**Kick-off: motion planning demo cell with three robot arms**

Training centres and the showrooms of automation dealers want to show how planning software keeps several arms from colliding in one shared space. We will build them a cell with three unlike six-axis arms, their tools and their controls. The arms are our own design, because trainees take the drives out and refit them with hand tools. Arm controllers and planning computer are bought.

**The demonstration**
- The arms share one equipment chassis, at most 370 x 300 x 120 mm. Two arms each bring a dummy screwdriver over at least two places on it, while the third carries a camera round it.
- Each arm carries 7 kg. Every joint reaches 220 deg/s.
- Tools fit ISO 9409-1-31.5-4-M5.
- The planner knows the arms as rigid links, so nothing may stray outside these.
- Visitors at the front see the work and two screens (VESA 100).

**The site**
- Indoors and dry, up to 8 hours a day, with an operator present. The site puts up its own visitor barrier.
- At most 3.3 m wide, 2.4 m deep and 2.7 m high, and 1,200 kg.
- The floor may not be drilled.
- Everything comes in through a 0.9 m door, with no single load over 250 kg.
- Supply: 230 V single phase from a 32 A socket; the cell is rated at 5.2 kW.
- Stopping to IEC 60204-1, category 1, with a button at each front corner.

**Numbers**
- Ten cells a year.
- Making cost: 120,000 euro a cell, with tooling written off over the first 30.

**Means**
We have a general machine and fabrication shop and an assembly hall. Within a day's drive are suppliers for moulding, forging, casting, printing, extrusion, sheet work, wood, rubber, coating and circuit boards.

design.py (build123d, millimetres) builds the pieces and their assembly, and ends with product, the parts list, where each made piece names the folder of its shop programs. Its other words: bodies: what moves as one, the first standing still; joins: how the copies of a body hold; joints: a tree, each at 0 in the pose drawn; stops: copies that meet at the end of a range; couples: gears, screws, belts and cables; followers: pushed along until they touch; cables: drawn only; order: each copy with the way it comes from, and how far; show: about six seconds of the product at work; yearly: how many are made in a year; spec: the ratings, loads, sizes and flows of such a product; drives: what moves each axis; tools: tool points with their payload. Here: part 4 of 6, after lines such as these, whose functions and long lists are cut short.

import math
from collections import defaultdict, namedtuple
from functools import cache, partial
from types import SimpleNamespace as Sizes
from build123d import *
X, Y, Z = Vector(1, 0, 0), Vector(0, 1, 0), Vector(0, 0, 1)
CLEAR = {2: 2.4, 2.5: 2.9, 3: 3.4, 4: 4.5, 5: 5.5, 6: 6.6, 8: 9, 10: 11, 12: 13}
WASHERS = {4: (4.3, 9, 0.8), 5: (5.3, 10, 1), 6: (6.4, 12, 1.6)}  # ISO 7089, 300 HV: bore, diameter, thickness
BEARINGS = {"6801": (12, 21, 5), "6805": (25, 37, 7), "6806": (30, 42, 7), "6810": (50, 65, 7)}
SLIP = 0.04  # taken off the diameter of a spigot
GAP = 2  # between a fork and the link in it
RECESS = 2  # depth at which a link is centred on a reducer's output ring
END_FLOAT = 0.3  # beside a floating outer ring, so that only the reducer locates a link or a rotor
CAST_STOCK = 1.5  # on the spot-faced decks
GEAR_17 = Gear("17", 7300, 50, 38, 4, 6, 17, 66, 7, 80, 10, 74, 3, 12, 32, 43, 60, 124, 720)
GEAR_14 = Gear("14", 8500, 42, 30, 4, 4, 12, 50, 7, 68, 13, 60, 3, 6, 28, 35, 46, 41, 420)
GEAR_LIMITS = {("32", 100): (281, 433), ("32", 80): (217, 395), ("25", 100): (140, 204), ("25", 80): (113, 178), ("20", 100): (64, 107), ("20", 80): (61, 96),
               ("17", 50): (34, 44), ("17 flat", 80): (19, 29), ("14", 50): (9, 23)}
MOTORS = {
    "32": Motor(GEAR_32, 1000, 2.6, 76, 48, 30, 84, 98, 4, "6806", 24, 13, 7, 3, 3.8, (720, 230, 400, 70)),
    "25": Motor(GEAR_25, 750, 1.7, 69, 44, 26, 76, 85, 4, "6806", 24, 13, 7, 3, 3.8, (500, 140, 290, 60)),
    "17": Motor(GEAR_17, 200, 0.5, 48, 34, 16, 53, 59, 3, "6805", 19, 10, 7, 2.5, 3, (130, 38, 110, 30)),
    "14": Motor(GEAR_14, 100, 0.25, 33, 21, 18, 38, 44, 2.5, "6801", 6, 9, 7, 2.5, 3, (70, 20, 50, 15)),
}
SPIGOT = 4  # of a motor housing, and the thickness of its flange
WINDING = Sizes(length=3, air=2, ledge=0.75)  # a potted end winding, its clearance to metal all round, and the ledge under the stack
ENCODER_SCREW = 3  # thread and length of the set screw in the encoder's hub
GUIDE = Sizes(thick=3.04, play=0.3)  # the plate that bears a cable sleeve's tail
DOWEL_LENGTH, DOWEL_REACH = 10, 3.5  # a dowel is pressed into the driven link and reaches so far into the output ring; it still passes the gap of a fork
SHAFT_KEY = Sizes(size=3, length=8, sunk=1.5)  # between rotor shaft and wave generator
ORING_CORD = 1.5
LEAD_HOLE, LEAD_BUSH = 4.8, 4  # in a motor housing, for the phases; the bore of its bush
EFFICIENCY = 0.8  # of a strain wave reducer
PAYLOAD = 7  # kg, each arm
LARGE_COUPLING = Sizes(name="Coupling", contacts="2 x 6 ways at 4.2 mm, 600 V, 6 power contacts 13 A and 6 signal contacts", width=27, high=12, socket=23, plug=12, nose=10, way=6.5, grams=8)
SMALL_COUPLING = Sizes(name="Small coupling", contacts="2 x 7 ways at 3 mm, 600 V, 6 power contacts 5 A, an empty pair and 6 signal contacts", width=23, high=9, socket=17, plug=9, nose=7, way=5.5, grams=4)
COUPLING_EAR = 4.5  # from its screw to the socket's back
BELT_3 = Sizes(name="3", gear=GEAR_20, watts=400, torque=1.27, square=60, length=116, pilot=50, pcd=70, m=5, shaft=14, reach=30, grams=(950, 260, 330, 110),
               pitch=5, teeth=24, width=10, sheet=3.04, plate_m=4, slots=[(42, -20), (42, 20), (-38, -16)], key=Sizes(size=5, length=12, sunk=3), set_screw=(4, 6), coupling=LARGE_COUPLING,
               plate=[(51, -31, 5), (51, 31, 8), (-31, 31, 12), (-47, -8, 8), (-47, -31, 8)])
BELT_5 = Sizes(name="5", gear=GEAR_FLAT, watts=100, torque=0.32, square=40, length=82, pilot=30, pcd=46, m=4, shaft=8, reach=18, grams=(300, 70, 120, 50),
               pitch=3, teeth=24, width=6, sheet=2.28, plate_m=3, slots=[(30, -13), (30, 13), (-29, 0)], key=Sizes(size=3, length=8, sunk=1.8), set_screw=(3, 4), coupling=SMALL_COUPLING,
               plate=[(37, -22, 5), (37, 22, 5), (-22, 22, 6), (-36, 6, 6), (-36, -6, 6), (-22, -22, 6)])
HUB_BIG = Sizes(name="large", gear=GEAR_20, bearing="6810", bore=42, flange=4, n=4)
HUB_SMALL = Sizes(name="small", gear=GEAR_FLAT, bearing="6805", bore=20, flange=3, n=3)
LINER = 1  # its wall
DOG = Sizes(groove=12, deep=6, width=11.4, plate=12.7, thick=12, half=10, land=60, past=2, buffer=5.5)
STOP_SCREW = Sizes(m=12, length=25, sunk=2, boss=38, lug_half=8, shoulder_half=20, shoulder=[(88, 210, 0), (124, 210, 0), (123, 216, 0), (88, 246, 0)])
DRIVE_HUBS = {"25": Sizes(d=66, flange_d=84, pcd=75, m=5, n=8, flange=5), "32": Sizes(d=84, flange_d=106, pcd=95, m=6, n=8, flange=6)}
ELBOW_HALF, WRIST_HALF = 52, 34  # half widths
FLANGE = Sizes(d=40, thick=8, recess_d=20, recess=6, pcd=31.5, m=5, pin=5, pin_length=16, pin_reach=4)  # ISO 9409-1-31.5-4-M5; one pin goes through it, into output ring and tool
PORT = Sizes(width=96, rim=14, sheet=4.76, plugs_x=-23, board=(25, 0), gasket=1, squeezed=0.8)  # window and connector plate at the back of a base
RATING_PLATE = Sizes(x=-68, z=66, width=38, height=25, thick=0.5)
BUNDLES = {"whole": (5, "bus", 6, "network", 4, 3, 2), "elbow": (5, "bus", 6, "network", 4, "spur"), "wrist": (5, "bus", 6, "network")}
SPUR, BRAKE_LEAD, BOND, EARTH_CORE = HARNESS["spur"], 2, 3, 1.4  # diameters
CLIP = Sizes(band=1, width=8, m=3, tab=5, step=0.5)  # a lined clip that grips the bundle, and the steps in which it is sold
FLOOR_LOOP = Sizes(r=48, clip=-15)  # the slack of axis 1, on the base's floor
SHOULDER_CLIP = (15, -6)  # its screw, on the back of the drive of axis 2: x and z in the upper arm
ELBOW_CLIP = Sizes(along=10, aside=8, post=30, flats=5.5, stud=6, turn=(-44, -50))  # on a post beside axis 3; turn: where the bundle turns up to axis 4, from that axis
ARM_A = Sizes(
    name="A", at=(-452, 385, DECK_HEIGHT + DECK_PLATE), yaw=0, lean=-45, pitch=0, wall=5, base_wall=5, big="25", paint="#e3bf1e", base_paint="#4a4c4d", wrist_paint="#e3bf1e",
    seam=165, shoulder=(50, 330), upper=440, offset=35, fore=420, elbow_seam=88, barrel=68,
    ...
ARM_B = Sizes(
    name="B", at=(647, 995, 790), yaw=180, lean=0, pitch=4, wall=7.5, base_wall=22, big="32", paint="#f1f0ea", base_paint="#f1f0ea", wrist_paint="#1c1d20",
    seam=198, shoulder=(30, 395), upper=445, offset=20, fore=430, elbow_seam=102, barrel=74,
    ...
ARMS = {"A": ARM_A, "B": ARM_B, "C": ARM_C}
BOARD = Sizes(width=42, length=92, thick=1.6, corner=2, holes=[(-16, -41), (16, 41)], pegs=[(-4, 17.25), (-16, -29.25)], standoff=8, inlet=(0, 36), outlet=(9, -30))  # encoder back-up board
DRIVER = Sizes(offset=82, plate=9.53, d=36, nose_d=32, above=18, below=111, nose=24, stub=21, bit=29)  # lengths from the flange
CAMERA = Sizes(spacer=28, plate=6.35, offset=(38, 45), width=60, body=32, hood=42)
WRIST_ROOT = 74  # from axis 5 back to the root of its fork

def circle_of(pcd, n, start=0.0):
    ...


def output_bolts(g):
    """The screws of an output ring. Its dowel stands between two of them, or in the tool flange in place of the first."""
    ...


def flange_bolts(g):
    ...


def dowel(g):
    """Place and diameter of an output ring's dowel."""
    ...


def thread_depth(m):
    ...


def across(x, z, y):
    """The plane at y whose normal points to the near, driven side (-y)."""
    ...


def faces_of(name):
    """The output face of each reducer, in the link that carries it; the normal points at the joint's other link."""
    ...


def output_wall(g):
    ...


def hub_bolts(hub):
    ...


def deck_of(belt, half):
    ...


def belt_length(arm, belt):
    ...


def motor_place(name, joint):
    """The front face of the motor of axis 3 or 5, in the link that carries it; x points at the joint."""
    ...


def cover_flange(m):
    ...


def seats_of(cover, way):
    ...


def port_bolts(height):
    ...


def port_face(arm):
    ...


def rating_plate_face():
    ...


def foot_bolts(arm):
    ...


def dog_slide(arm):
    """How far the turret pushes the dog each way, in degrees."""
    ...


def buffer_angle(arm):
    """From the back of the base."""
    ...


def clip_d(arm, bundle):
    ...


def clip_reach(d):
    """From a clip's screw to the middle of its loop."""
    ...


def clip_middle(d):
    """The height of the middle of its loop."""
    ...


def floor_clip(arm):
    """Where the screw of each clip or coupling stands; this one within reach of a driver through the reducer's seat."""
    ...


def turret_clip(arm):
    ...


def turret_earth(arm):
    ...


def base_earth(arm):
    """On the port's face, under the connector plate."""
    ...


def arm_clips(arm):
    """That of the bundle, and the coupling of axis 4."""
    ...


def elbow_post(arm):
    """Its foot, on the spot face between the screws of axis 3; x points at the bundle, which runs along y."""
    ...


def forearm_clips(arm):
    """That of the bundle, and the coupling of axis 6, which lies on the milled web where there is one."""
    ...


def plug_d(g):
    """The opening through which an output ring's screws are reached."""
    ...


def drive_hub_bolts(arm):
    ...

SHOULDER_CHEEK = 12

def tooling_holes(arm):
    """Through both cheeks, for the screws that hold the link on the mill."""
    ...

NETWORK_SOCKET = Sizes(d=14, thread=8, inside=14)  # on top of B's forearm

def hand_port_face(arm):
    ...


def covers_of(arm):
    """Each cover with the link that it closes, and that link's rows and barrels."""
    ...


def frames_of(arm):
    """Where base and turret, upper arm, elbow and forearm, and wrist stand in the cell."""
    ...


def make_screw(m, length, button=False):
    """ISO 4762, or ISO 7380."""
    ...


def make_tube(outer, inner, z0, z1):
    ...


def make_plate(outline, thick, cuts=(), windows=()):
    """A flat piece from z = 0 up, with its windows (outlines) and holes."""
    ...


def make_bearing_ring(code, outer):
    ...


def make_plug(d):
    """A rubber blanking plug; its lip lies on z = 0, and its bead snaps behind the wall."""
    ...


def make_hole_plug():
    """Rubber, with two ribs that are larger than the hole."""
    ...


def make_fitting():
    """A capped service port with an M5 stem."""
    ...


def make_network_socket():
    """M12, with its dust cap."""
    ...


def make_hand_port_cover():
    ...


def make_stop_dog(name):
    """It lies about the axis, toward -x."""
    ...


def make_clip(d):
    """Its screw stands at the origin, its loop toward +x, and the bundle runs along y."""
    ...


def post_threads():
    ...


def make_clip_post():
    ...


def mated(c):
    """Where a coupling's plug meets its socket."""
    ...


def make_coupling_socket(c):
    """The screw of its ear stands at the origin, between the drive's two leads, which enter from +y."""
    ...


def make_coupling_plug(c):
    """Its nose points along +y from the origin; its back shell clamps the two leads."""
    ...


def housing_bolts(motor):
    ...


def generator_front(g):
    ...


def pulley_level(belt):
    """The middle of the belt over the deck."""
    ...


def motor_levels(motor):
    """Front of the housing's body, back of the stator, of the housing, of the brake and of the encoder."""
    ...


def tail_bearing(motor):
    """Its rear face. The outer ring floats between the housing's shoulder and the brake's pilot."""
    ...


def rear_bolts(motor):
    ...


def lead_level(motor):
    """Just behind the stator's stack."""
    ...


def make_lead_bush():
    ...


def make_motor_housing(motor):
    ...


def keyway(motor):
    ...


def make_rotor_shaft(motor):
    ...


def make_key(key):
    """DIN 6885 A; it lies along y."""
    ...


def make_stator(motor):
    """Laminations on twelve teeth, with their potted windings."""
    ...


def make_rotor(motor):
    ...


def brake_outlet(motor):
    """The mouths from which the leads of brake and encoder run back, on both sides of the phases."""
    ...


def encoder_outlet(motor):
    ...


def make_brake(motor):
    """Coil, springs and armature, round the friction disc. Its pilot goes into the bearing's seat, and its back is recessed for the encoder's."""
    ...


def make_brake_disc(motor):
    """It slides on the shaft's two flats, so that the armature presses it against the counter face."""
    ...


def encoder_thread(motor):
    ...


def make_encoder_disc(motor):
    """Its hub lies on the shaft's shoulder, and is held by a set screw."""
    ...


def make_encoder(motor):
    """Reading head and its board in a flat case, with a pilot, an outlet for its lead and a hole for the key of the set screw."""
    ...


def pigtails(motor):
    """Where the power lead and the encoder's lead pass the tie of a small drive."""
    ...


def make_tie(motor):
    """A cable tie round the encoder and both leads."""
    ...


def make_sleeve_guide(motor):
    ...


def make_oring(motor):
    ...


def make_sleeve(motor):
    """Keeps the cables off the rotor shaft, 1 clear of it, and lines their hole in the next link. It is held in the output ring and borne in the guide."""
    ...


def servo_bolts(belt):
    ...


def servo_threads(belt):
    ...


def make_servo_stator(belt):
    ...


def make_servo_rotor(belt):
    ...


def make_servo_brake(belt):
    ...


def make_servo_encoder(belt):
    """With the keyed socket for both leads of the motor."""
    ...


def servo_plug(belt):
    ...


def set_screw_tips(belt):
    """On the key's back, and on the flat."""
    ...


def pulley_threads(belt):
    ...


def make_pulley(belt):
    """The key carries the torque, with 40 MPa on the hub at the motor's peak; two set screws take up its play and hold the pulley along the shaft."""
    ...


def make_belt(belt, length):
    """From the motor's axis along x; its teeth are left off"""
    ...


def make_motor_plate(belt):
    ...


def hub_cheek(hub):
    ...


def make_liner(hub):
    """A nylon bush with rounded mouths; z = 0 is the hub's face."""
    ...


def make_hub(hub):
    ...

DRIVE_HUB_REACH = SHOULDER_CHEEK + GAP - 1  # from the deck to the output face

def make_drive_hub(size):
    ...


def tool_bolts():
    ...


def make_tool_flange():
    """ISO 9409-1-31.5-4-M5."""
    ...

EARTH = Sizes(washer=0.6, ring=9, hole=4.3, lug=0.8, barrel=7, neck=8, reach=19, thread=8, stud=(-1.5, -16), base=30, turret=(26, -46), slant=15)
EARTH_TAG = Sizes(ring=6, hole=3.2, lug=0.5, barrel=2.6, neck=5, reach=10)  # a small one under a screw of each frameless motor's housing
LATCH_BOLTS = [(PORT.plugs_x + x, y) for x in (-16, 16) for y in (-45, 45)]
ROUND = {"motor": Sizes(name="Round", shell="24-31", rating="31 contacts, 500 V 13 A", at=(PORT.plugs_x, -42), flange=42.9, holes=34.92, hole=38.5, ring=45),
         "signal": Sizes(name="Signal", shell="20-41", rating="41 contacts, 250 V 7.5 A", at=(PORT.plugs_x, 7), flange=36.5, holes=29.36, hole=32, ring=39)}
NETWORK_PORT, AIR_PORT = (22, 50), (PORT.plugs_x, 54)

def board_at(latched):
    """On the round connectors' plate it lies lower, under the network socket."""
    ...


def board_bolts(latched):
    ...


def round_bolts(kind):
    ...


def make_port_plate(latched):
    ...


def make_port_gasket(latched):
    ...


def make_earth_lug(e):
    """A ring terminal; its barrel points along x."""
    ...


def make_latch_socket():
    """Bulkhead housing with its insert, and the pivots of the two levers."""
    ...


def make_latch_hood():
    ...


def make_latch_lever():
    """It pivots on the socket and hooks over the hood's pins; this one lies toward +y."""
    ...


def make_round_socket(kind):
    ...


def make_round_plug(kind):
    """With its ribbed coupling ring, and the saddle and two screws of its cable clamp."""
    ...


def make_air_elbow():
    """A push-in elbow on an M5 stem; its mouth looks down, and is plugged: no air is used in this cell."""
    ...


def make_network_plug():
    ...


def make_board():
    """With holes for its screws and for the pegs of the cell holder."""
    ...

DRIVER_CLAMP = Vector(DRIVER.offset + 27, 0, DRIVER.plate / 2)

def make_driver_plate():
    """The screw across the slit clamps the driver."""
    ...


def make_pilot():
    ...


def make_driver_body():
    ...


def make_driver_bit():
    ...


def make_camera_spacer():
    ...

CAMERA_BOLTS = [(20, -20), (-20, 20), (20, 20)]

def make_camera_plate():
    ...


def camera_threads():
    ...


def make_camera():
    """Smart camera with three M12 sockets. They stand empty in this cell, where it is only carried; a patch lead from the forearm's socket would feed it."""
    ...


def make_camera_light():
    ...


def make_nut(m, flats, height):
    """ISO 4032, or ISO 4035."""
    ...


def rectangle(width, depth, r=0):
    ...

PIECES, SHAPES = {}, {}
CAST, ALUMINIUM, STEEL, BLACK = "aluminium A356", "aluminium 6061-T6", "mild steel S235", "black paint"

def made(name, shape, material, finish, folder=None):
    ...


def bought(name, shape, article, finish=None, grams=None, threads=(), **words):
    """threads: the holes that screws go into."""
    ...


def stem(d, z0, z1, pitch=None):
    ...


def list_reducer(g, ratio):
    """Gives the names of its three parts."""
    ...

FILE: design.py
def list_drives():
    for size, m in MOTORS.items():
        kit = f"frameless AC servo motor {m.stator_d} mm, 200 V {m.watts} W, {m.torque} N m, {m.gear.rpm} rpm"
        brake = f"spring-applied holding brake {m.waist_d} mm with flying lead, 24 V, {round(1.3 * m.torque, 1)} N m"
        encoder = f"hollow absolute encoder {m.waist_d} mm with flying lead, 17 bit multi-turn, 5 V, battery input 3.6 V"
        bought(f"Stator {size}", partial(make_stator, m), kit, "copper", m.grams[0], material="steel")
        bought(f"Rotor {size}", partial(make_rotor, m), kit, "steel", m.grams[1], material="steel")
        bought(f"Brake {size}", partial(make_brake, m), brake, "blackened steel", round(0.85 * m.grams[2]), material="steel")
        bought(f"Brake disc {size}", partial(make_brake_disc, m), brake, "steel", round(0.15 * m.grams[2]), material="steel")
        bought(f"Encoder {size}", partial(make_encoder, m), encoder, "red plastic", round(0.8 * m.grams[3]), material="aluminium")
        bought(f"Encoder disc {size}", partial(make_encoder_disc, m), encoder, "steel", round(0.2 * m.grams[3]), [encoder_thread(m)], material="steel")
        bought(f"O-ring {size}", partial(make_oring, m), f"ORING {m.waist_d - 2.5:g}x{ORING_CORD}", "black rubber", material="rubber NBR")
        made(f"Motor housing {size}", partial(make_motor_housing, m), ALUMINIUM, "aluminium")
        made(f"Rotor shaft {size}", partial(make_rotor_shaft, m), "steel C45", "blackened steel")
        if m.bore < 20:
            bought(f"Cable tie {size}", partial(make_tie, m), f"cable tie 2.4 mm, closed round {m.waist_d} mm", "black plastic", material="PA6", flexible=True)
        if m.gear is not GEAR_14:
            made(f"Cable sleeve {size}", partial(make_sleeve, m), "PA6", "white plastic")
            made(f"Sleeve guide {size}", partial(make_sleeve_guide, m), STEEL, "zinc steel")
            bought(f"Blanking plug {size}", partial(make_plug, plug_d(m.gear)), f"rubber blanking plug for a {plug_d(m.gear):g} mm hole", "black rubber", material="rubber NBR")
    for name, key in (("Key", SHAFT_KEY), *((f"Pulley key {belt.pitch}M", belt.key) for belt in (BELT_3, BELT_5))):
        bought(name, partial(make_key, key), f"parallel key DIN 6885 A {key.size} x {key.size} x {key.length}", "steel", material="steel")
    bought("Hole plug", make_hole_plug, f"ribbed rubber blanking plug for a {CLEAR[6]} mm hole", "black rubber", material="rubber NBR")
    bought("Lead bush", make_lead_bush, f"nylon grommet bush for a {LEAD_HOLE} mm hole", "black plastic", material="PA6")
    for c in (LARGE_COUPLING, SMALL_COUPLING):
        for part, shape in (("socket", make_coupling_socket), ("plug", make_coupling_plug)):
            bought(f"{c.name} {part}", partial(shape, c), f"keyed latching connector, socket and plug, {c.contacts}", "black plastic", c.grams, material="PA6")
    for d in sorted({clip_d(arm, bundle) for arm in ARMS.values() for bundle in BUNDLES}):
        bought(f"Harness clip {d:g}", partial(make_clip, d), f"lined P-clip for a {d:g} mm bundle", "black plastic", material="PA6")
    bought("Clip post", make_clip_post, f"hexagon spacer M{CLIP.m} x {ELBOW_CLIP.post}, male and female", "zinc steel", threads=post_threads(), material="steel")
    PIECES["Clip post"]["threads"] += stem(CLIP.m, 0, -ELBOW_CLIP.stud)
    for belt in (BELT_3, BELT_5):
        servo, w = f"AC servo motor {belt.square} mm flange, 200 V {belt.watts} W, {belt.torque} N m, {belt.gear.rpm} rpm, keyed shaft {belt.shaft} x {belt.reach}, with 24 V holding brake and absolute encoder", f"{belt.watts} W"
        bought(f"Servo stator {w}", partial(make_servo_stator, belt), servo, "black paint", belt.grams[0], servo_threads(belt), material="steel")
        bought(f"Servo rotor {w}", partial(make_servo_rotor, belt), servo, "steel", belt.grams[1], material="steel")
        bought(f"Servo brake {w}", partial(make_servo_brake, belt), servo, "aluminium", belt.grams[2], material="steel")
        bought(f"Servo encoder {w}", partial(make_servo_encoder, belt), servo, "red plastic", belt.grams[3], material="aluminium")
        bought(f"Servo plug {w}", partial(make_coupling_plug, belt.coupling), servo, "black plastic", belt.coupling.grams, material="PA6")
        bought(f"Pulley {belt.pitch}M", partial(make_pulley, belt), f"timing pulley HTD {belt.pitch}M, {belt.teeth} teeth, bore {belt.shaft} H7 with keyway and two set screw threads", "aluminium", threads=pulley_threads(belt), material="aluminium")
        made(f"Motor plate {w}", partial(make_motor_plate, belt), STEEL, "zinc steel")
    for m, length in (BELT_3.set_screw, BELT_5.set_screw, (ENCODER_SCREW, ENCODER_SCREW)):
        bought(f"Set screw M{m}x{length}", partial(make_tube, m, 0, -length, 0), f"ISO4026 M{m}x{length}")
    for code, (d, outer, width) in BEARINGS.items():
        article = f"BEARING {code}" if d <= 25 else f"sealed ball bearing {code}, {d} x {outer} x {width}"
        bought(f"Bearing {code} outer", partial(make_bearing_ring, code, True), article, "steel", material="steel")
        bought(f"Bearing {code} inner", partial(make_bearing_ring, code, False), article, "steel", material="steel")
    for hub in (HUB_BIG, HUB_SMALL):
        made(f"Cable hub {hub.name}", partial(make_hub, hub), ALUMINIUM, "aluminium")
        bought(f"Hub liner {hub.name}", partial(make_liner, hub), f"flanged nylon bush {hub.bore - 2 * LINER} x {hub.bore}", "white plastic", material="PA6")
    for size in DRIVE_HUBS:
        made(f"Drive hub {size}", partial(make_drive_hub, size), ALUMINIUM, "aluminium")
    made("Tool flange", make_tool_flange, "steel C45", "blackened steel")
    for n in "AC":
        made(f"Stop dog {n}", partial(make_stop_dog, n), "structural steel S355", "zinc steel")
    bought("Stop buffer", partial(make_tube, DOG.groove - 0.1, 0, 0, DOG.buffer), f"polyurethane buffer {DOG.groove} x {DOG.buffer}, 90 Shore A", "black rubber", material="TPU")


def list_fittings():
    made("Latched connector plate", partial(make_port_plate, True), STEEL, "#4a4c4d paint")
    made("Round connector plate", partial(make_port_plate, False), STEEL, "black paint")
    made("Latched plate gasket", partial(make_port_gasket, True), "rubber NBR", "black rubber")
    made("Round plate gasket", partial(make_port_gasket, False), "rubber NBR", "black rubber")
    made("Hand port cover", make_hand_port_cover, STEEL, BLACK)
    p = RATING_PLATE
    bought("Rating plate", partial(make_plate, rectangle(p.width, p.height, 1.5), p.thick), f"self-adhesive blank rating plate {p.width} x {p.height} x {p.thick}", "aluminium", material="aluminium")
    latch = "rectangular latching connector set, 72 keyed contacts, 500 V 16 A"
    bought("Latch socket", make_latch_socket, latch, "#8d9193 paint", 190, material="aluminium")
    bought("Latch hood", make_latch_hood, latch, "#8d9193 paint", 380, material="aluminium")
    bought("Latch lever", make_latch_lever, latch, "zinc steel", 25, material="steel")
    bought("Earth lock washer", partial(make_tube, 8, 4.3, 0, EARTH.washer), "serrated lock washer DIN 6798 A 4.3", "zinc steel", material="steel")
    bought("Earth lug", partial(make_earth_lug, EARTH), "crimp ring terminal M4, 2.5 to 6 mm2", "tin", material="copper")
    bought("Earth tag", partial(make_earth_lug, EARTH_TAG), "crimp ring terminal M3, 0.3 to 1 mm2", "tin", material="copper")
    for m, (bore, d, thick) in WASHERS.items():
        bought(f"Washer M{m}", partial(make_tube, d, bore, 0, thick), f"ISO7089 M{m}")
    for kind, r in ROUND.items():
        round_set = f"round bayonet connector set MIL-DTL-26482 {r.shell}, keyed, {r.rating}"
        bought(f"{r.name} socket", partial(make_round_socket, kind), round_set, "dark grey paint", 50, material="aluminium")
        bought(f"{r.name} plug", partial(make_round_plug, kind), round_set, "dark grey paint", 170, material="aluminium")
    bought("Air elbow", make_air_elbow, "push-in elbow M5, with a blanking plug", "black plastic", 8, material="brass")
    PIECES["Air elbow"]["threads"] = stem(5, 0, -4)
    bought("Network socket", make_network_socket, "screw-in M12 X-coded socket with dust cap, 48 V 0.5 A", "#d8d8d4 plastic", 12, material="brass")
    PIECES["Network socket"]["threads"] = stem(NETWORK_SOCKET.d, 0, -NETWORK_SOCKET.thread)
    bought("Network plug", make_network_plug, "M12 X-coded bulkhead socket with plug, 48 V 0.5 A", "#1d4a4a plastic", 35, material="brass")
    PIECES["Network plug"]["threads"] = stem(12, 0, -12, 1)
    bought("Lock nut", partial(make_nut, 12, 18, 6), "ISO4035 M12x1")
    bought("Service port", make_fitting, "capped service port M5", "#d8d8d4 plastic", 6, material="brass")
    PIECES["Service port"]["threads"] = stem(5, 0, -5)
    bought("Standoff", partial(make_tube, 4.2, 3, 0, BOARD.standoff), f"STANDOFF M3x{BOARD.standoff}")
    made("Encoder back-up board", make_board, "FR4", "green", "backup_board")
    made("Driver plate", make_driver_plate, ALUMINIUM, BLACK)
    made("Driver pilot", make_pilot, ALUMINIUM, "aluminium")
    made("Driver body", make_driver_body, ALUMINIUM, "#77757a paint")
    made("Driver bit", make_driver_bit, "steel C45", "blackened steel")
    made("Camera spacer", make_camera_spacer, ALUMINIUM, BLACK)
    made("Camera plate", make_camera_plate, ALUMINIUM, BLACK)
    camera = "smart camera with ring light, fed over its network lead, 48 V 12 W"
    bought("Camera", make_camera, camera, "#d9b323 paint", 190, camera_threads(), material="aluminium")
    bought("Camera light", make_camera_light, camera, "black plastic", 110, material="PC")


# ================================================================ where each copy stands, what it moves with, and in which order it goes on
AT, BODIES, JOINS, JOINTS, COUPLES, FOLLOWERS, STOPS, DRIVES, TOOLS, CABLES = defaultdict(list), defaultdict(list), [], [], [], [], [], [], [], []
FIXED = "cell"
BODIES[FIXED] = []
SCREW_LENGTHS = (4, 5, 6, 8, 10, 12, 14, 16, 18, 20, 22, 25, 30, 35, 40, 45, 50, 55, 60, 70, 80, 90, 100, 110, 120)
OVER = Rot(180, 0, 0)


def way_of(at, local=Z):
    return [round(v, 6) for v in (at * Pos(local)).position - at.position]


def spot_of(at, local=(0, 0, 0)):
    return [round(v, 4) for v in (at * Pos(local)).position]


def place(piece, at, body=FIXED):
    AT[piece].append(at)
    BODIES[body].append(f"{piece}-{len(AT[piece])}")
    return BODIES[body][-1]


def put(steps, copies, way, travel):
    steps.append({"put": copies, "from": list(way), "travel": travel})
    return copies


def fit(steps, piece, at, body=FIXED, way=Z, travel=40, join=None):
    """Places one copy, which comes from way in its own coordinates; join: (the other copy, how)."""
    copy = put(steps, [place(piece, at, body)], way_of(at, way), travel)[0]
    if join:
        JOINS.append([copy, *join])
    return copy


def group(steps, name, way, travel):
    """Steps that are done on the bench; the result then goes on as one."""
    inner = []
    steps += [{"group": name, "steps": inner}, {"put": ["@" + name], "from": list(way), "travel": travel}]
    return inner


def screws(steps, at, spots, m, grip, body=FIXED, z=0.0, engage=None, travel=None, button=False):
    """Screws with their heads on z, through grip, at the longest stock length that takes no more thread than engage. Those in the arms are class 12.9, set with thread locker."""
    length = max(n for n in SCREW_LENGTHS if n <= grip + (engage or thread_depth(m)) + 0.05)
    piece = f"{'Button screw' if button else 'Screw'} M{m:g}x{length}"
    bought(piece, partial(make_screw, m, length, button), f"{'ISO7380' if button else 'ISO4762'} M{m:g}x{length}")
    return put(steps, [place(piece, at * Pos(x, y, z), body) for x, y in spots], way_of(at), travel or length + 30)


def hinge(name, on, moves, at, **words):
    JOINTS.append({"name": name, "type": "hinge", "on": on, "moves": moves, "at": spot_of(at), "axis": way_of(at), **words})


def clocked(at, link):
    """The same face."""
    return Location(at.position) * Plane((0, 0, 0), way_of(link, X), way_of(at)).location


def add_pin(steps, d, length, at, into, body=FIXED):
    """An m6 dowel, driven into an H7 hole; it stands on at."""
    bought(f"Dowel {d}x{length}", partial(make_tube, d, 0, 0, length), f"ISO2338 {d}x{length}")
    fit(steps, f"Dowel {d}x{length}", at, body, Z, 60, (into, "press"))


def fit_dowelled(steps, piece, at, body, way, travel, g, out):
    """A piece that an output ring carries; out is that ring's face. The dowel is pressed into it on the bench, before it meets the reducer's bearing."""
    bench, ((spot,), d) = group(steps, f"dowelled {piece} of {body}", way_of(at, way), travel), dowel(g)
    length, reach = (FLANGE.pin_length, FLANGE.pin_reach) if g is GEAR_14 else (DOWEL_LENGTH, DOWEL_REACH)
    copy = fit(bench, piece, at, body)
    add_pin(bench, d, length, out * Pos(*spot, length - reach) * OVER, copy, body)
    return copy


EARTHED = {}  # where the earth lug of each name lies


def add_earth_lug(steps, name, at, body=FIXED):
    """On a spot that is masked from the coat. Gives the place of its screw's head or nut."""
    EARTHED[name] = at * Pos(0, 0, EARTH.washer)
    fit(steps, "Earth lock washer", at, body, travel=20)
    fit(steps, "Earth lug", EARTHED[name], body, travel=20)
    return at * Pos(0, 0, EARTH.washer + EARTH.lug)


def add_earth_screw(steps, name, at, body=FIXED, engage=4.6):
    screws(steps, add_earth_lug(steps, name, at, body), [(0, 0)], 4, EARTH.washer + EARTH.lug, body, engage=engage)


def add_earth_stud(steps, name, at, sheet, thick):
    """Pressed into a sheet, flush with its face at z = 0; the lug lies on the other face."""
    fit(steps, "Earth stud", at, way=-Z, travel=15, join=(sheet, "press"))
    fit(steps, "Nut M4", add_earth_lug(steps, name, at * Pos(0, 0, thick)), travel=15)


def add_output_screws(steps, g, face, body, travel):
    """Those of axes 1 and 4. Their hardened washers put 190 MPa on the faced casting at full torque."""
    grip = output_wall(g) + WASHERS[g.out_m][2]
    put(steps, [place(f"Washer M{g.out_m}", face * Pos(x, y, output_wall(g)), body) for x, y in output_bolts(g)], way_of(face), travel)
    screws(steps, face, output_bolts(g), g.out_m, grip, body, grip, travel=travel)


def add_reducer(steps, g, at, out, joint, case_on, output_on):
    """The unit's three parts, with the hinge and couple of its input. out: its output face, as that is turned."""
    ratio = ARMS[joint[0]].ratios[int(joint[1]) - 1]
    case, cup, generator = map(place, list_reducer(g, ratio), (at, out, at), (case_on, output_on, f"{joint} input"))
    put(steps, [case, cup, generator], way_of(at, -Z), 70)
    hinge(f"{joint} input", case_on, f"{joint} input", at * Pos(0, 0, generator_front(g) - 2))
    COUPLES.append({"follows": f"{joint} input", "drive": joint, "ratio": -ratio, "between": [generator, cup], "unit": True})
    return cup, generator


def add_bearing(steps, code, at, outer_on, inner_on, travel):
    """It comes from +z. The outer ring is a sliding fit; gives the inner ring, which is a press fit on its shaft."""
    return put(steps, [place(f"Bearing {code} outer", at, outer_on), place(f"Bearing {code} inner", at, inner_on)], way_of(at), travel)[1]


def add_clip(steps, d, at, body, path=(Z * 25,), engage=5):
    steps.append({"put": [place(f"Harness clip {d:g}", at, body)], "path": [way_of(at, move) for move in path]})
    screws(steps, at, [(0, 0)], CLIP.m, CLIP.band, body, CLIP.band, engage)


def add_drive_plug(steps, at, body, *moves):
    """Into the socket on a large drive's back, once that is in its link; moves lead on from the socket's mouth to the outside."""
    c = LARGE_COUPLING
    steps.append({"put": [place(f"{c.name} plug", at * mated(c), body)], "path": [way_of(at, move) for move in (-Y * (c.nose + 1), *moves)]})


def on_drive_back(motor, spot, toward):
    """A place on the sleeve guide, or on the encoder of the drive that has none."""
    return Plane((*spot, motor_levels(motor)[4] - GUIDE.thick * (motor.gear is not GEAR_14)), toward, -Z).location


def drive_coupling(motor):
    """Under the first of a large drive's three screws; its mouth looks away from the drive's leads."""
    return on_drive_back(motor, rear_bolts(motor)[0], Y)


def drive_earth(motor):
    """Under the last, which goes into the housing's bare thread."""
    x, y = rear_bolts(motor)[-1]
    return on_drive_back(motor, (x, y), Vector(pigtails(motor)[0].X - x, pigtails(motor)[0].Y - y))


def add_direct_drive(steps, size, at, joint, case_on, output_on, sleeve, out=None):
    """A reducer with its frameless motor, built on the bench and screwed into its link. The shaft is pressed into its tail bearing, with an anvil
    under the inner ring, before the motor slides onto the reducer, so that no pressing force passes a race. Gives stator and rotor."""
    m, fast = MOTORS[size], f"{joint} input"
    g, (front, _, back, _, end), behind = m.gear, motor_levels(m), at * OVER
    bench = group(steps, f"drive {joint}", way_of(at), 30 - end)
    cup, generator = add_reducer(bench, g, at, out or at, joint, case_on, output_on)
    motor = group(bench, f"motor {joint}", way_of(behind), 40)
    housing = fit(motor, f"Motor housing {size}", at, case_on)
    stator = fit(motor, f"Stator {size}", at, case_on, Z, 50, (housing, "glue"))
    fit(motor, "Lead bush", at * Pos(m.waist_d / 2, 0, lead_level(m)) * Rot(0, 90, 0), case_on, Z, 10, (housing, "press"))
    fit(motor, f"O-ring {size}", at * Pos(0, 0, front + 1.8), case_on, Z, 15)
    ring = add_bearing(motor, m.bearing, behind * Pos(0, 0, -tail_bearing(m) - BEARINGS[m.bearing][2]), case_on, fast, 45)
    spindle = group(motor, f"rotor {joint}", way_of(at), 100)
    shaft = fit(spindle, f"Rotor shaft {size}", at, fast, join=(ring, "press"))
    rotor = fit(spindle, f"Rotor {size}", at, fast, Z, 80, (shaft, "glue"))
    fit(spindle, "Key", at * Plane(keyway(m).at - X * SHAFT_KEY.sunk, Y, X).location, fast, Z, 10)
    JOINS.append([shaft, generator, "glue"])  # retaining compound of medium strength, which lets go at 150 C; the key carries the torque
    screws(bench, behind, housing_bolts(m), m.m, SPIGOT, case_on, SPIGOT - front, travel=80)
    for piece in ("Brake", "Encoder"):
        encoder, _ = put(bench, [place(f"{piece} {size}", at, case_on), place(f"{piece} disc {size}", at, fast)], way_of(behind), 40)
    fit(bench, "Set screw M{0}x{0}".format(ENCODER_SCREW), at * Pos(encoder_thread(m).at + Y * (SLIP / 2)) * Rot(90, 0, 0), fast, Z, m.waist_d / 2)
    guide, large = GUIDE.thick * (g is not GEAR_14), m.bore > 20
    if guide:
        fit(bench, f"Sleeve guide {size}", at * Pos(0, 0, end - guide), case_on, -Z, 20)
    if large:
        fit(bench, f"{LARGE_COUPLING.name} socket", at * drive_coupling(m), case_on, Z, 20)
    fit(bench, "Earth tag", at * drive_earth(m), case_on, Z, 20)
    for (x, y), under in zip(rear_bolts(m), (guide + CLIP.band * large, guide, guide + EARTH_TAG.lug)):
        screws(bench, behind, [(x, -y)], m.rear_m, back - end + under, case_on, under - end, 2 * m.rear_m + 1)
    if not large:
        tie = place(f"Cable tie {size}", at, case_on)
        bench.append({"put": [tie], "in_place": "tied"})
        JOINS.append([tie, encoder, "tie"])
    if sleeve:
        fit(bench, f"Cable sleeve {size}", at, output_on, Z, 30 - end, (cup, "glue"))
    screws(steps, at, flange_bolts(g), g.m, g.flange, case_on, -g.nose)
    add_drive_leads(m, at, case_on)
    return [stator, rotor]


def add_cable_hub(steps, hub, deck, joint, fork_body, barrel_body):
    """The bearing is pressed onto the hub on the bench; both then slide through the cheek into the barrel."""
    bench = group(steps, f"hub {joint}", way_of(deck), 50)
    stub = fit(bench, f"Cable hub {hub.name}", deck, fork_body)
    ring = add_bearing(bench, hub.bearing, deck * OVER * Pos(0, 0, hub_cheek(hub) + GAP - END_FLOAT), barrel_body, fork_body, 20)
    JOINS.append([ring, stub, "press"])
    fit(bench, f"Hub liner {hub.name}", deck * Pos(0, 0, hub.flange), fork_body, Z, 40, (stub, "press"))
    screws(steps, deck, hub_bolts(hub), hub.gear.m, hub.flange, fork_body, hub.flange)


def add_pulley(steps, belt, at, body):
    fit(steps, f"Pulley key {belt.pitch}M", at * Plane(X * (belt.shaft / 2 - belt.key.sunk), Y, X).location, body, Z, 10)
    pulley = fit(steps, f"Pulley {belt.pitch}M", at, body, Z, 30)
    m, length = belt.set_screw
    for tip in set_screw_tips(belt):
        fit(steps, f"Set screw M{m}x{length}", at * Plane(tip, Z, tip).location * Pos(0, 0, length), body, Z, 16)
    return pulley


def add_belt_drive(steps, belt, hub, half, at, out, motor, joint, fork_body, barrel_body):
    """at: the output face; motor: the motor's flange. Gives stator and rotor."""
    g, w, fast, level = belt.gear, f"{belt.watts} W", f"{joint} motor", pulley_level(belt)
    bench = group(steps, f"reducer {joint}", way_of(at, -Z), 60)
    add_reducer(bench, g, at, out, joint, fork_body, barrel_body)
    driven = add_pulley(bench, belt, at * OVER * Pos(0, 0, g.nose + level), f"{joint} input")
    screws(steps, at * OVER, flange_bolts(g), g.m, g.flange, fork_body, g.nose + g.flange)
    screws(steps, out, output_bolts(g), g.out_m, output_wall(g), barrel_body, output_wall(g), travel=2 * half + 50)
    add_cable_hub(steps, hub, at * Pos(0, 0, half - RECESS + deck_of(belt, half)), joint, fork_body, barrel_body)
    bench = group(steps, f"motor {joint}", way_of(motor), belt.length + 30)
    stator, rotor, *_ = put(bench, [place(f"Servo {part} {w}", motor, fast if part == "rotor" else fork_body) for part in ("stator", "rotor", "brake", "encoder")], way_of(motor), 40)
    fit(bench, f"Motor plate {w}", motor, fork_body)
    screws(bench, motor, servo_bolts(belt), belt.m, belt.sheet, fork_body, belt.sheet)
    driving = add_pulley(bench, belt, motor * Pos(0, 0, level), fast)
    screws(steps, motor, belt.slots, belt.plate_m, belt.sheet, fork_body, belt.sheet)
    plug = motor * servo_plug(belt)
    steps.append({"put": [place(f"Servo plug {w}", plug, fork_body)], "path": [way_of(plug, -Y * (belt.coupling.nose + 1)), *(way_of(motor, move) for move in (-Z * 20, X * (0.8 * belt.square), -Z * 60))]})
    toward = (motor.inverse() * at).position
    length = belt_length(ARMS[joint[0]], belt)
    bought(f"Belt {length}", partial(make_belt, belt, length), f"timing belt HTD {length}-{belt.pitch}M-{belt.width}", "black rubber", material="rubber CR")
    band = place(f"Belt {length}", motor * Pos(0, 0, level) * Rot(0, 0, math.degrees(math.atan2(toward.Y, toward.X))), fork_body)
    steps.append({"put": [band], "in_place": "threaded"})
    hinge(fast, fork_body, fast, motor * Pos(0, 0, -5))
    COUPLES.append({"follows": fast, "drive": f"{joint} input", "between": [driving, driven], "belt": band})
    return [stator, rotor]


def plate_place(arm):
    """The inner face of the connector plate."""
    return frames_of(arm)[0] * port_face(arm).location * Pos(0, 0, PORT.squeezed)


def board_place(arm):
    return plate_place(arm) * Pos(*board_at(arm is ARM_A), PORT.sheet - BOARD.standoff) * Rot(0, 180, 0)


def add_connectors(steps, arm):
    at, latched, t = plate_place(arm), arm is ARM_A, PORT.sheet
    fit(steps, "Latched plate gasket" if latched else "Round plate gasket", at * Pos(0, 0, -PORT.squeezed), travel=20)
    bench = group(steps, f"connectors {arm.name}", way_of(at), 60)
    plate = fit(bench, "Latched connector plate" if latched else "Round connector plate", at)
    for x, y in board_bolts(latched):
        fit(bench, "Standoff", at * Pos(x, y, t) * OVER, way=Z, travel=15, join=(plate, "press"))
    fit(bench, "Encoder back-up board", board_place(arm), travel=20)
    screws(bench, board_place(arm), BOARD.holes, 3, BOARD.thick, z=BOARD.thick, engage=5)
    add_earth_screw(bench, f"plate {arm.name}", at * Pos(*EARTH.stud, 0) * Rot(0, 0, 90) * OVER)
    if latched:
        socket = at * Pos(PORT.plugs_x, 0, t)
        put(bench, [place("Latch socket", socket), *(place("Latch lever", socket * Rot(0, 0, turn)) for turn in (0, 180))], way_of(socket), 40)
        screws(bench, at, LATCH_BOLTS, 4, 4, z=t + 4, engage=4)
        fit(bench, "Latch hood", socket)
    else:
        fit(bench, "Air elbow", at * Pos(*AIR_PORT, t))
        for kind, r in ROUND.items():
            socket = at * Pos(*r.at, t)
            fit(bench, f"{r.name} socket", socket)
            screws(bench, socket, round_bolts(kind), 3, 3, z=3, engage=5)
            fit(bench, f"{r.name} plug", socket)
        fit(bench, "Network plug", at * Pos(*NETWORK_PORT, t))
        fit(bench, "Lock nut", at * Pos(*NETWORK_PORT, 0) * OVER * Rot(0, 0, 30), travel=15)
    put(steps, [place("Earth lock washer", at * Pos(x, y, t)) for x, y in port_bolts(arm.rear.port)], way_of(at), 20)
    screws(steps, at, port_bolts(arm.rear.port), 4, t + PORT.squeezed + EARTH.washer, z=t + EARTH.washer)
    add_earth_screw(steps, f"arm {arm.name}", at * Pos(*base_earth(arm), -PORT.squeezed), engage=EARTH.thread - 1)


def add_stop_dog(steps, arm, base, casting):
    """Gives the dog."""
    body, floor = f"{arm.name} stop dog", base * Pos(0, 0, arm.seam - DOG.deep)
    dog = fit(steps, f"Stop dog {arm.name}", floor, body, Z, 20)
    hinge(body, FIXED, body, floor, range=[-dog_slide(arm), dog_slide(arm)])
    for s in (-1, 1):
        buffer = fit(steps, "Stop buffer", floor * Rot(0, 0, s * buffer_angle(arm)) * Pos(-arm.stop_r, 0, 0), travel=20, join=(casting, "glue"))
        STOPS.append({"joint": body, "at": s * dog_slide(arm), "between": [dog, buffer]})
    return dog


def on_cheek(spot, toward):
    """The place of a clip or coupling on a far cheek."""
    return Plane(spot, toward, Y).location


def add_forearm_fittings(steps, arm, elbow, body):
    top = elbow * Pos(arm.fitting[0], 0, arm.fitting[1])
    fit(steps, "Network socket" if arm is ARM_B else "Service port", top, body)
    for x, z, y in arm.forearm_plugs:
        for way in (-Y, Y):
            screws(steps, elbow * Plane(way * y + Vector(x, 0, z), X, way).location, [(0, 0)], 4, 0, body, engage=5)
    if arm.hand_port:
        at, p = elbow * hand_port_face(arm).location, arm.hand_port
        fit(steps, "Hand port cover", at, body)
        screws(steps, at, circle_of(p.pcd, 2), 3, p.sheet, body, p.sheet, 5)


def add_covers(steps, arm, frames, bodies):
    for which, (cover, link_name, *_) in covers_of(arm).items():
        for side, way in (("Drive", -Y), ("Cable", Y)):
            fit(steps, f"{side} side {which} {arm.name}", frames[link_name], bodies[link_name], way, 40)
            for _, level, spots in seats_of(cover, way):
                seat = frames[link_name] * Plane(way * level, X, way).location
                screws(steps, seat, [(x, -z * way.Y) for x, z, *_ in spots], cover.m, cover_flange(cover.m), bodies[link_name], cover_flange(cover.m))


def add_driver(steps, face, body):
    bench = group(steps, f"tool on {body}", way_of(face), 60)
    plate = fit(bench, "Driver plate", face, body)
    fit(bench, "Driver pilot", face, body, -Z, 20, (plate, "press"))
    barrel = fit(bench, "Driver body", face * Pos(DRIVER.offset, 0, 0), body, Z, 70, (plate, "clamp"))
    fit(bench, "Driver bit", face * Pos(DRIVER.offset, 0, DRIVER.below + DRIVER.nose), body, join=(barrel, "glue"))
    screws(bench, face * Pos(DRIVER_CLAMP) * Rot(90, 0, 0), [(0, 0)], 4, 26, body, 25, 9)
    screws(steps, face, tool_bolts(), FLANGE.m, DRIVER.plate, body, DRIVER.plate, 7)


def add_camera(steps, face, body):
    plate = face * Pos(0, 0, CAMERA.spacer)
    fit(steps, "Camera spacer", face, body)
    fit(steps, "Camera plate", plate, body)
    screws(steps, plate, tool_bolts(), FLANGE.m, CAMERA.spacer + CAMERA.plate, body, CAMERA.plate, 7.5)
    camera = plate * Pos(*CAMERA.offset, CAMERA.plate)
    put(steps, [place("Camera", camera, body), place("Camera light", camera, body)], way_of(face), 30)
    screws(steps, camera * OVER, [(u, -v) for u, v in CAMERA_BOLTS], 4, CAMERA.plate, body, CAMERA.plate, 6, 25)


def ratings(arm):
    """Continuous and peak torque at each joint: the motor's through the gearing (three times as much for a moment), or the reducer's limit where that is less."""
    drives = [MOTORS[arm.big], MOTORS[arm.big], BELT_3, MOTORS["17"], BELT_5, MOTORS["14"]]
    return [[round(min(times * drive.torque * ratio * EFFICIENCY, limit), 1) for times, limit in zip((1, 3), GEAR_LIMITS[drive.gear.size, ratio])] for drive, ratio in zip(drives, arm.ratios)]


def cheek_couplings(arm):
    """Those of axes 4 and 6, whose drives lie in closed castings: their flying leads come out through the hub, and are plugged in under the cover."""
    _, upper, elbow, _ = frames_of(arm)
    return upper * on_cheek(arm_clips(arm)[1], Z), elbow * on_cheek(forearm_clips(arm)[1], Z)


def shoulder_drive(arm):
    """The drive of axis 2 is turned so that its coupling looks up the arm."""
    return frames_of(arm)[1] * faces_of(arm.name)[1].location * Rot(0, 0, 180)

def clips_of(arm):
    """Size and place of each clip, from the base out: one on each side of axes 1 to 4."""
    base, upper, elbow, _ = frames_of(arm)
    places = [("whole", base * Pos(floor_clip(arm)) * Rot(0, 0, 90)), ("whole", base * on_cheek(turret_clip(arm), -X)),
              ("whole", shoulder_drive(arm) * on_drive_back(MOTORS[arm.big], (-SHOULDER_CLIP[0], -SHOULDER_CLIP[1]), -Y)), ("wrist", upper * on_cheek(arm_clips(arm)[0], -Z)),
              ("elbow", elbow * elbow_post(arm).location * Pos(0, 0, ELBOW_CLIP.post)), ("wrist", elbow * on_cheek(forearm_clips(arm)[0], -X))]
    return Sizes(**{name: (clip_d(arm, bundle), at) for name, (bundle, at) in zip(("base", "turret", "shoulder", "arm", "elbow", "forearm"), places)})


def add_arm(order, arm):
    """One arm, built from the base out, then lifted onto its mount."""
    n, (base, upper, elbow, wrist), big = arm.name, frames_of(arm), MOTORS[arm.big].gear
    bodies = [FIXED, *(f"{n} {name}" for name in ("turret", "upper arm", "elbow", "forearm", "wrist", "flange"))]
    faces = [frame * face.location for frame, face in zip((base, upper, upper, elbow, elbow, wrist), faces_of(n))]
    steps, motors, clips, socket = group(order, f"arm {n}", Z, 200), [], clips_of(arm), drive_coupling(MOTORS[arm.big])

    casting = fit(steps, f"Base {n}", base)
    if arm is ARM_A:
        fit(steps, "Rating plate", base * rating_plate_face().location, join=(casting, "glue"))
    add_clip(steps, *clips.base, FIXED, (Z * 10, -X * FLOOR_LOOP.r, Z * (arm.seam + 20)))
    motors.append(add_direct_drive(steps, arm.big, faces[0], f"{n}1", FIXED, bodies[1], True))
    add_drive_plug(steps, faces[0] * socket, FIXED, Vector(-15, arm.rear.x, 0))
    if arm.stop_lug:
        screws(steps, base, [(-arm.stop_r, 0)], STOP_SCREW.m, 0, z=arm.seam - STOP_SCREW.sunk, engage=STOP_SCREW.length)
    else:
        dog = add_stop_dog(steps, arm, base, casting)
        FOLLOWERS.append({"joint": f"{n} stop dog", "between": [dog, f"Turret {n}-1"], "pushed": True})
    add_connectors(steps, arm)
    turret = fit_dowelled(steps, f"Turret {n}", base, bodies[1], Z, 40, big, faces[0])
    add_output_screws(steps, big, faces[0], bodies[1], 320)
    fit(steps, f"Blanking plug {arm.big}", base * Pos(0, 0, arm.hump[1][1]), bodies[1], Z, 300, (turret, "snap"))

    bench = group(steps, f"upper arm {n}", way_of(upper, X), 180)
    barrel = fit(bench, f"Upper arm {n}", upper, bodies[2])
    for way in (-Y, Y):
        for at in tooling_holes(arm):
            fit(bench, "Hole plug", upper * Plane(at + way * (deck_of(BELT_3, ELBOW_HALF) + CAST_STOCK), X, way).location, bodies[2], Z, 40, (barrel, "press"))
    motors.append(add_direct_drive(bench, arm.big, shoulder_drive(arm), f"{n}2", bodies[2], bodies[1], False, clocked(faces[1], base)))
    add_drive_plug(bench, shoulder_drive(arm) * socket, bodies[2], Vector(-5, 0, 4.5), -X * 26, Y * 20, Z * 80)
    hub, shoulder = DRIVE_HUBS[arm.big], base * across(*arm.shoulder, 0).location
    near, far = (side * Pos(0, 0, arm.barrel + GAP + SHOULDER_CHEEK) for side in (shoulder, shoulder * OVER))
    fit_dowelled(steps, f"Drive hub {arm.big}", near, bodies[1], Z, 50, big, clocked(faces[1], base))
    screws(steps, near, output_bolts(big), big.out_m, hub.flange + DRIVE_HUB_REACH, bodies[1], hub.flange)
    screws(steps, near, drive_hub_bolts(arm), hub.m, hub.flange, bodies[1], hub.flange)
    add_cable_hub(steps, HUB_BIG, far, f"{n}2", bodies[1], bodies[2])

    fit_dowelled(steps, f"Elbow {n}", elbow, bodies[3], Vector(way_of(elbow.inverse() * upper, X)), 200, BELT_3.gear, clocked(faces[2], elbow))
    motors.append(add_belt_drive(steps, BELT_3, HUB_BIG, ELBOW_HALF, faces[2], clocked(faces[2], elbow), upper * motor_place(n, 3).location, f"{n}3", bodies[2], bodies[3]))
    motors.append(add_direct_drive(steps, "17", faces[3], f"{n}4", bodies[3], bodies[4], True))
    forearm = fit_dowelled(steps, f"Forearm {n}", elbow, bodies[4], X, 40, GEAR_17, faces[3])
    add_output_screws(steps, GEAR_17, faces[3], bodies[4], arm.fore)
    fit(steps, "Blanking plug 17", elbow * Pos(arm.fore - WRIST_ROOT, 0, arm.offset) * Rot(0, 90, 0), bodies[4], Z, 140, (forearm, "snap"))
    add_forearm_fittings(steps, arm, elbow, bodies[4])
    add_clip(steps, *clips.turret, bodies[1])
    add_earth_screw(steps, f"turret {n}", base * on_cheek(turret_earth(arm), -X) * Rot(0, 0, -EARTH.slant), bodies[1], EARTH.thread - 1)
    add_clip(steps, *clips.shoulder, bodies[2], (Z, Vector(-2, -SHOULDER_CLIP[0]), Z * 100), GUIDE.thick)
    add_clip(steps, *clips.arm, bodies[2])
    fit(steps, "Clip post", elbow * elbow_post(arm).location, bodies[3], Z, 130)
    add_clip(steps, *clips.elbow, bodies[3], (Z * 2, -Y * 6, Z * 100))
    add_clip(steps, *clips.forearm, bodies[4], (Z * 40, -X * 25, Z * 70))

    fit_dowelled(steps, f"Wrist {n}", wrist, bodies[5], Vector(way_of(wrist.inverse() * elbow, X)), 100, BELT_5.gear, clocked(faces[4], wrist))
    motors.append(add_belt_drive(steps, BELT_5, HUB_SMALL, WRIST_HALF, faces[4], clocked(faces[4], wrist), elbow * motor_place(n, 5).location, f"{n}5", bodies[4], bodies[5]))
    motors.append(add_direct_drive(steps, "14", faces[5], f"{n}6", bodies[5], bodies[6], False))
    flange = fit_dowelled(steps, "Tool flange", faces[5], bodies[6], Z, 40, GEAR_14, faces[5])
    grip = FLANGE.thick - GEAR_14.out_m - 0.4
    screws(steps, faces[5], output_bolts(GEAR_14), GEAR_14.out_m, grip, bodies[6], grip, 8.5)
    for at, body in zip(cheek_couplings(arm), (bodies[2], bodies[4])):
        put(steps, [place(f"{SMALL_COUPLING.name} socket", at, body), place(f"{SMALL_COUPLING.name} plug", at * mated(SMALL_COUPLING), body)], way_of(at), 20)
        screws(steps, at, [(0, 0)], CLIP.m, CLIP.band, body, CLIP.band, 5)
    add_covers(steps, arm, {"base": base, "turret": base, "upper arm": upper, "forearm": elbow}, {"base": FIXED, "turret": bodies[1], "upper arm": bodies[2], "forearm": bodies[4]})
    (add_camera if arm is ARM_B else add_driver)(steps, faces[5] * Pos(0, 0, FLANGE.thick), bodies[6])
    for x, y in foot_bolts(arm):
        bolt = screws([], base, [(x, y)], 10, arm.foot.top, z=arm.foot.top, engage=17)
        order.append({"put": bolt, "path": [[0, 0, 40], way_of(base, (0, math.copysign(180, y), 0))]})

    posed = [0, arm.lean, -arm.lean - arm.pitch, 0, 90 + arm.pitch, 0]
    for k, (face, (low, high), (rated, peak)) in enumerate(zip(faces, arm.ranges, ratings(arm))):
        hinge(f"{n}{k + 1}", bodies[k], bodies[k + 1], face * Pos(0, 0, -6) * (OVER if k == 1 else Pos()), range=[low - posed[k], high - posed[k]])
        DRIVES.append({"joint": f"{n}{k + 1}", "by": motors[k], "rated": rated, "peak": peak, "speed": arm.speeds[k], "brake": True})
    TOOLS.append({"on": flange, "at": spot_of(faces[5], Z * FLANGE.thick), "payload_kg": PAYLOAD})
    add_harness(arm, bodies, faces)


# ================================================================ cables
def cable(d, finish, nodes, radius):
    """A cable along straight runs between nodes (body, point), each corner as round as radius or as its runs allow."""
    points = [Vector(p) for _, p in nodes]
    runs = [b - a for a, b in zip(points, points[1:])]
    need = [0, *(math.tan(math.radians(a.get_angle(b)) / 2) for a, b in zip(runs, runs[1:])), 0]
    through = []
    for k, (body, _) in enumerate(nodes):
        beside = [j for j in (k - 1, k) if 0 <= j < len(runs)]
        r = min(radius, *(runs[j].length / max(need[j] + need[j + 1], 1e-6) for j in beside))
        for j in beside:
            way = runs[j].normalized()
            at = points[k] + way * (r * need[k] * (1 if j == k else -1))
            if not through or (at - through[-1][1]).length > 1:
                through.append((body, at, way))
    through[-1] = (nodes[-1][0], points[-1], runs[-1].normalized())
    CABLES.append({"d": d, "finish": finish, "through": [[body, [round(v, 2) for v in at], [round(v, 4) for v in way]] for body, at, way in through]})


def alongside(nodes, shift):
    """The nodes of a lead that starts shifted from a trunk line and stays beside it."""
    out = [(nodes[0][0], nodes[0][1] + shift)]
    for (_, a), (body, p), (_, b) in zip(nodes, nodes[1:], nodes[2:]):
        before, after = (p - a).normalized(), (b - p).normalized()
        mitre = shift - before * (shift.dot(before + after) / before.dot(before + after))
        out.append((body, p + mitre))
        shift = mitre - after * mitre.dot(after)
    return out


def lead(d, nodes, finish="black rubber"):
    cable(d, finish, nodes, FLOOR_LOOP.r)


def plugged(c, at, body, side, reach):
    """The way from the back of a plug; side tells its two leads apart."""
    return [(body, (at * Pos(side * c.way, -c.plug - out, 0)).position) for out in (0, reach)]


def socketed(c, at, body, side, reach):
    """The way from the back of a coupling's socket."""
    return [(body, (at * Pos(side * c.way, out - COUPLING_EAR, c.high / 2)).position) for out in (0, reach)]


def lugged(e, at, body, reach):
    """The way from a ring terminal's barrel."""
    return [(body, (at * Pos(e.reach + out, 0, e.barrel / 2 + 0.2)).position) for out in (0, reach)]


def clipped(clip, body, *steps):
    """Nodes on the line through a clip's loop."""
    d, at = clip
    return [(body, (at * Pos(clip_reach(d), y, clip_middle(d))).position) for y in steps]


def add_drive_leads(motor, at, body):
    """The flying leads of stator, brake and encoder, and the earth core from the housing: to the coupling on a large drive's back, or to the tie on a small one,
    where phases, earth and brake enter one braid."""
    node = lambda x, y, z: (body, (at * Pos(x, y, z)).position)
    level, outside, brake, encoder = lead_level(motor), motor.waist_d / 2 + 3 * motor.phases, brake_outlet(motor), encoder_outlet(motor)
    phases = [node(motor.stator_d / 2 - WINDING.ledge - WINDING.air, 0, level), node(motor.waist_d / 2, 0, level), node(outside, 0, level)]
    tag = drive_earth(motor)
    if motor.bore > 20:
        socket = drive_coupling(motor)
        z = (socket * mated(LARGE_COUPLING)).position.Z
        power, signal = (socketed(LARGE_COUPLING, at * socket, body, side, 21 + 3 * side)[::-1] for side in (1, -1))
        lead(motor.phases, [*phases, node(outside, 0, z), *power])
        lead(BRAKE_LEAD, [node(*brake), node(brake.X, brake.Y, z + 9), node(outside - 3, brake.Y, z - 3), *power])
        lead(SPUR, [node(*encoder), node(encoder.X, encoder.Y, z), *signal])
        lead(EARTH_CORE, [*lugged(EARTH_TAG, at * tag, body, 6), node(outside, brake.Y, z - 3), *power], EARTH_COLOUR)
    else:
        power, signal = pigtails(motor)
        lead(motor.phases, [*phases, node(outside, power.Y, level - 3.5 * motor.phases), node(*(power + Z * 4)), node(*power)])
        lead(BRAKE_LEAD, [node(*brake), node(*(brake - Z * 3)), node(*(power + Z * 3)), node(*power)])
        lead(EARTH_CORE, [*lugged(EARTH_TAG, at * tag, body, (tag.inverse() * Pos(power)).position.X - EARTH_TAG.reach), node(*(power + Z))], EARTH_COLOUR)


def slack_loop(r, s):
    """Three quarters of a turn round a hub, as (along, across) the way in, and the place s off its middle where the leads go through it."""
    return [(r, r), (r, -r), (-s, -r), (-s, s)]
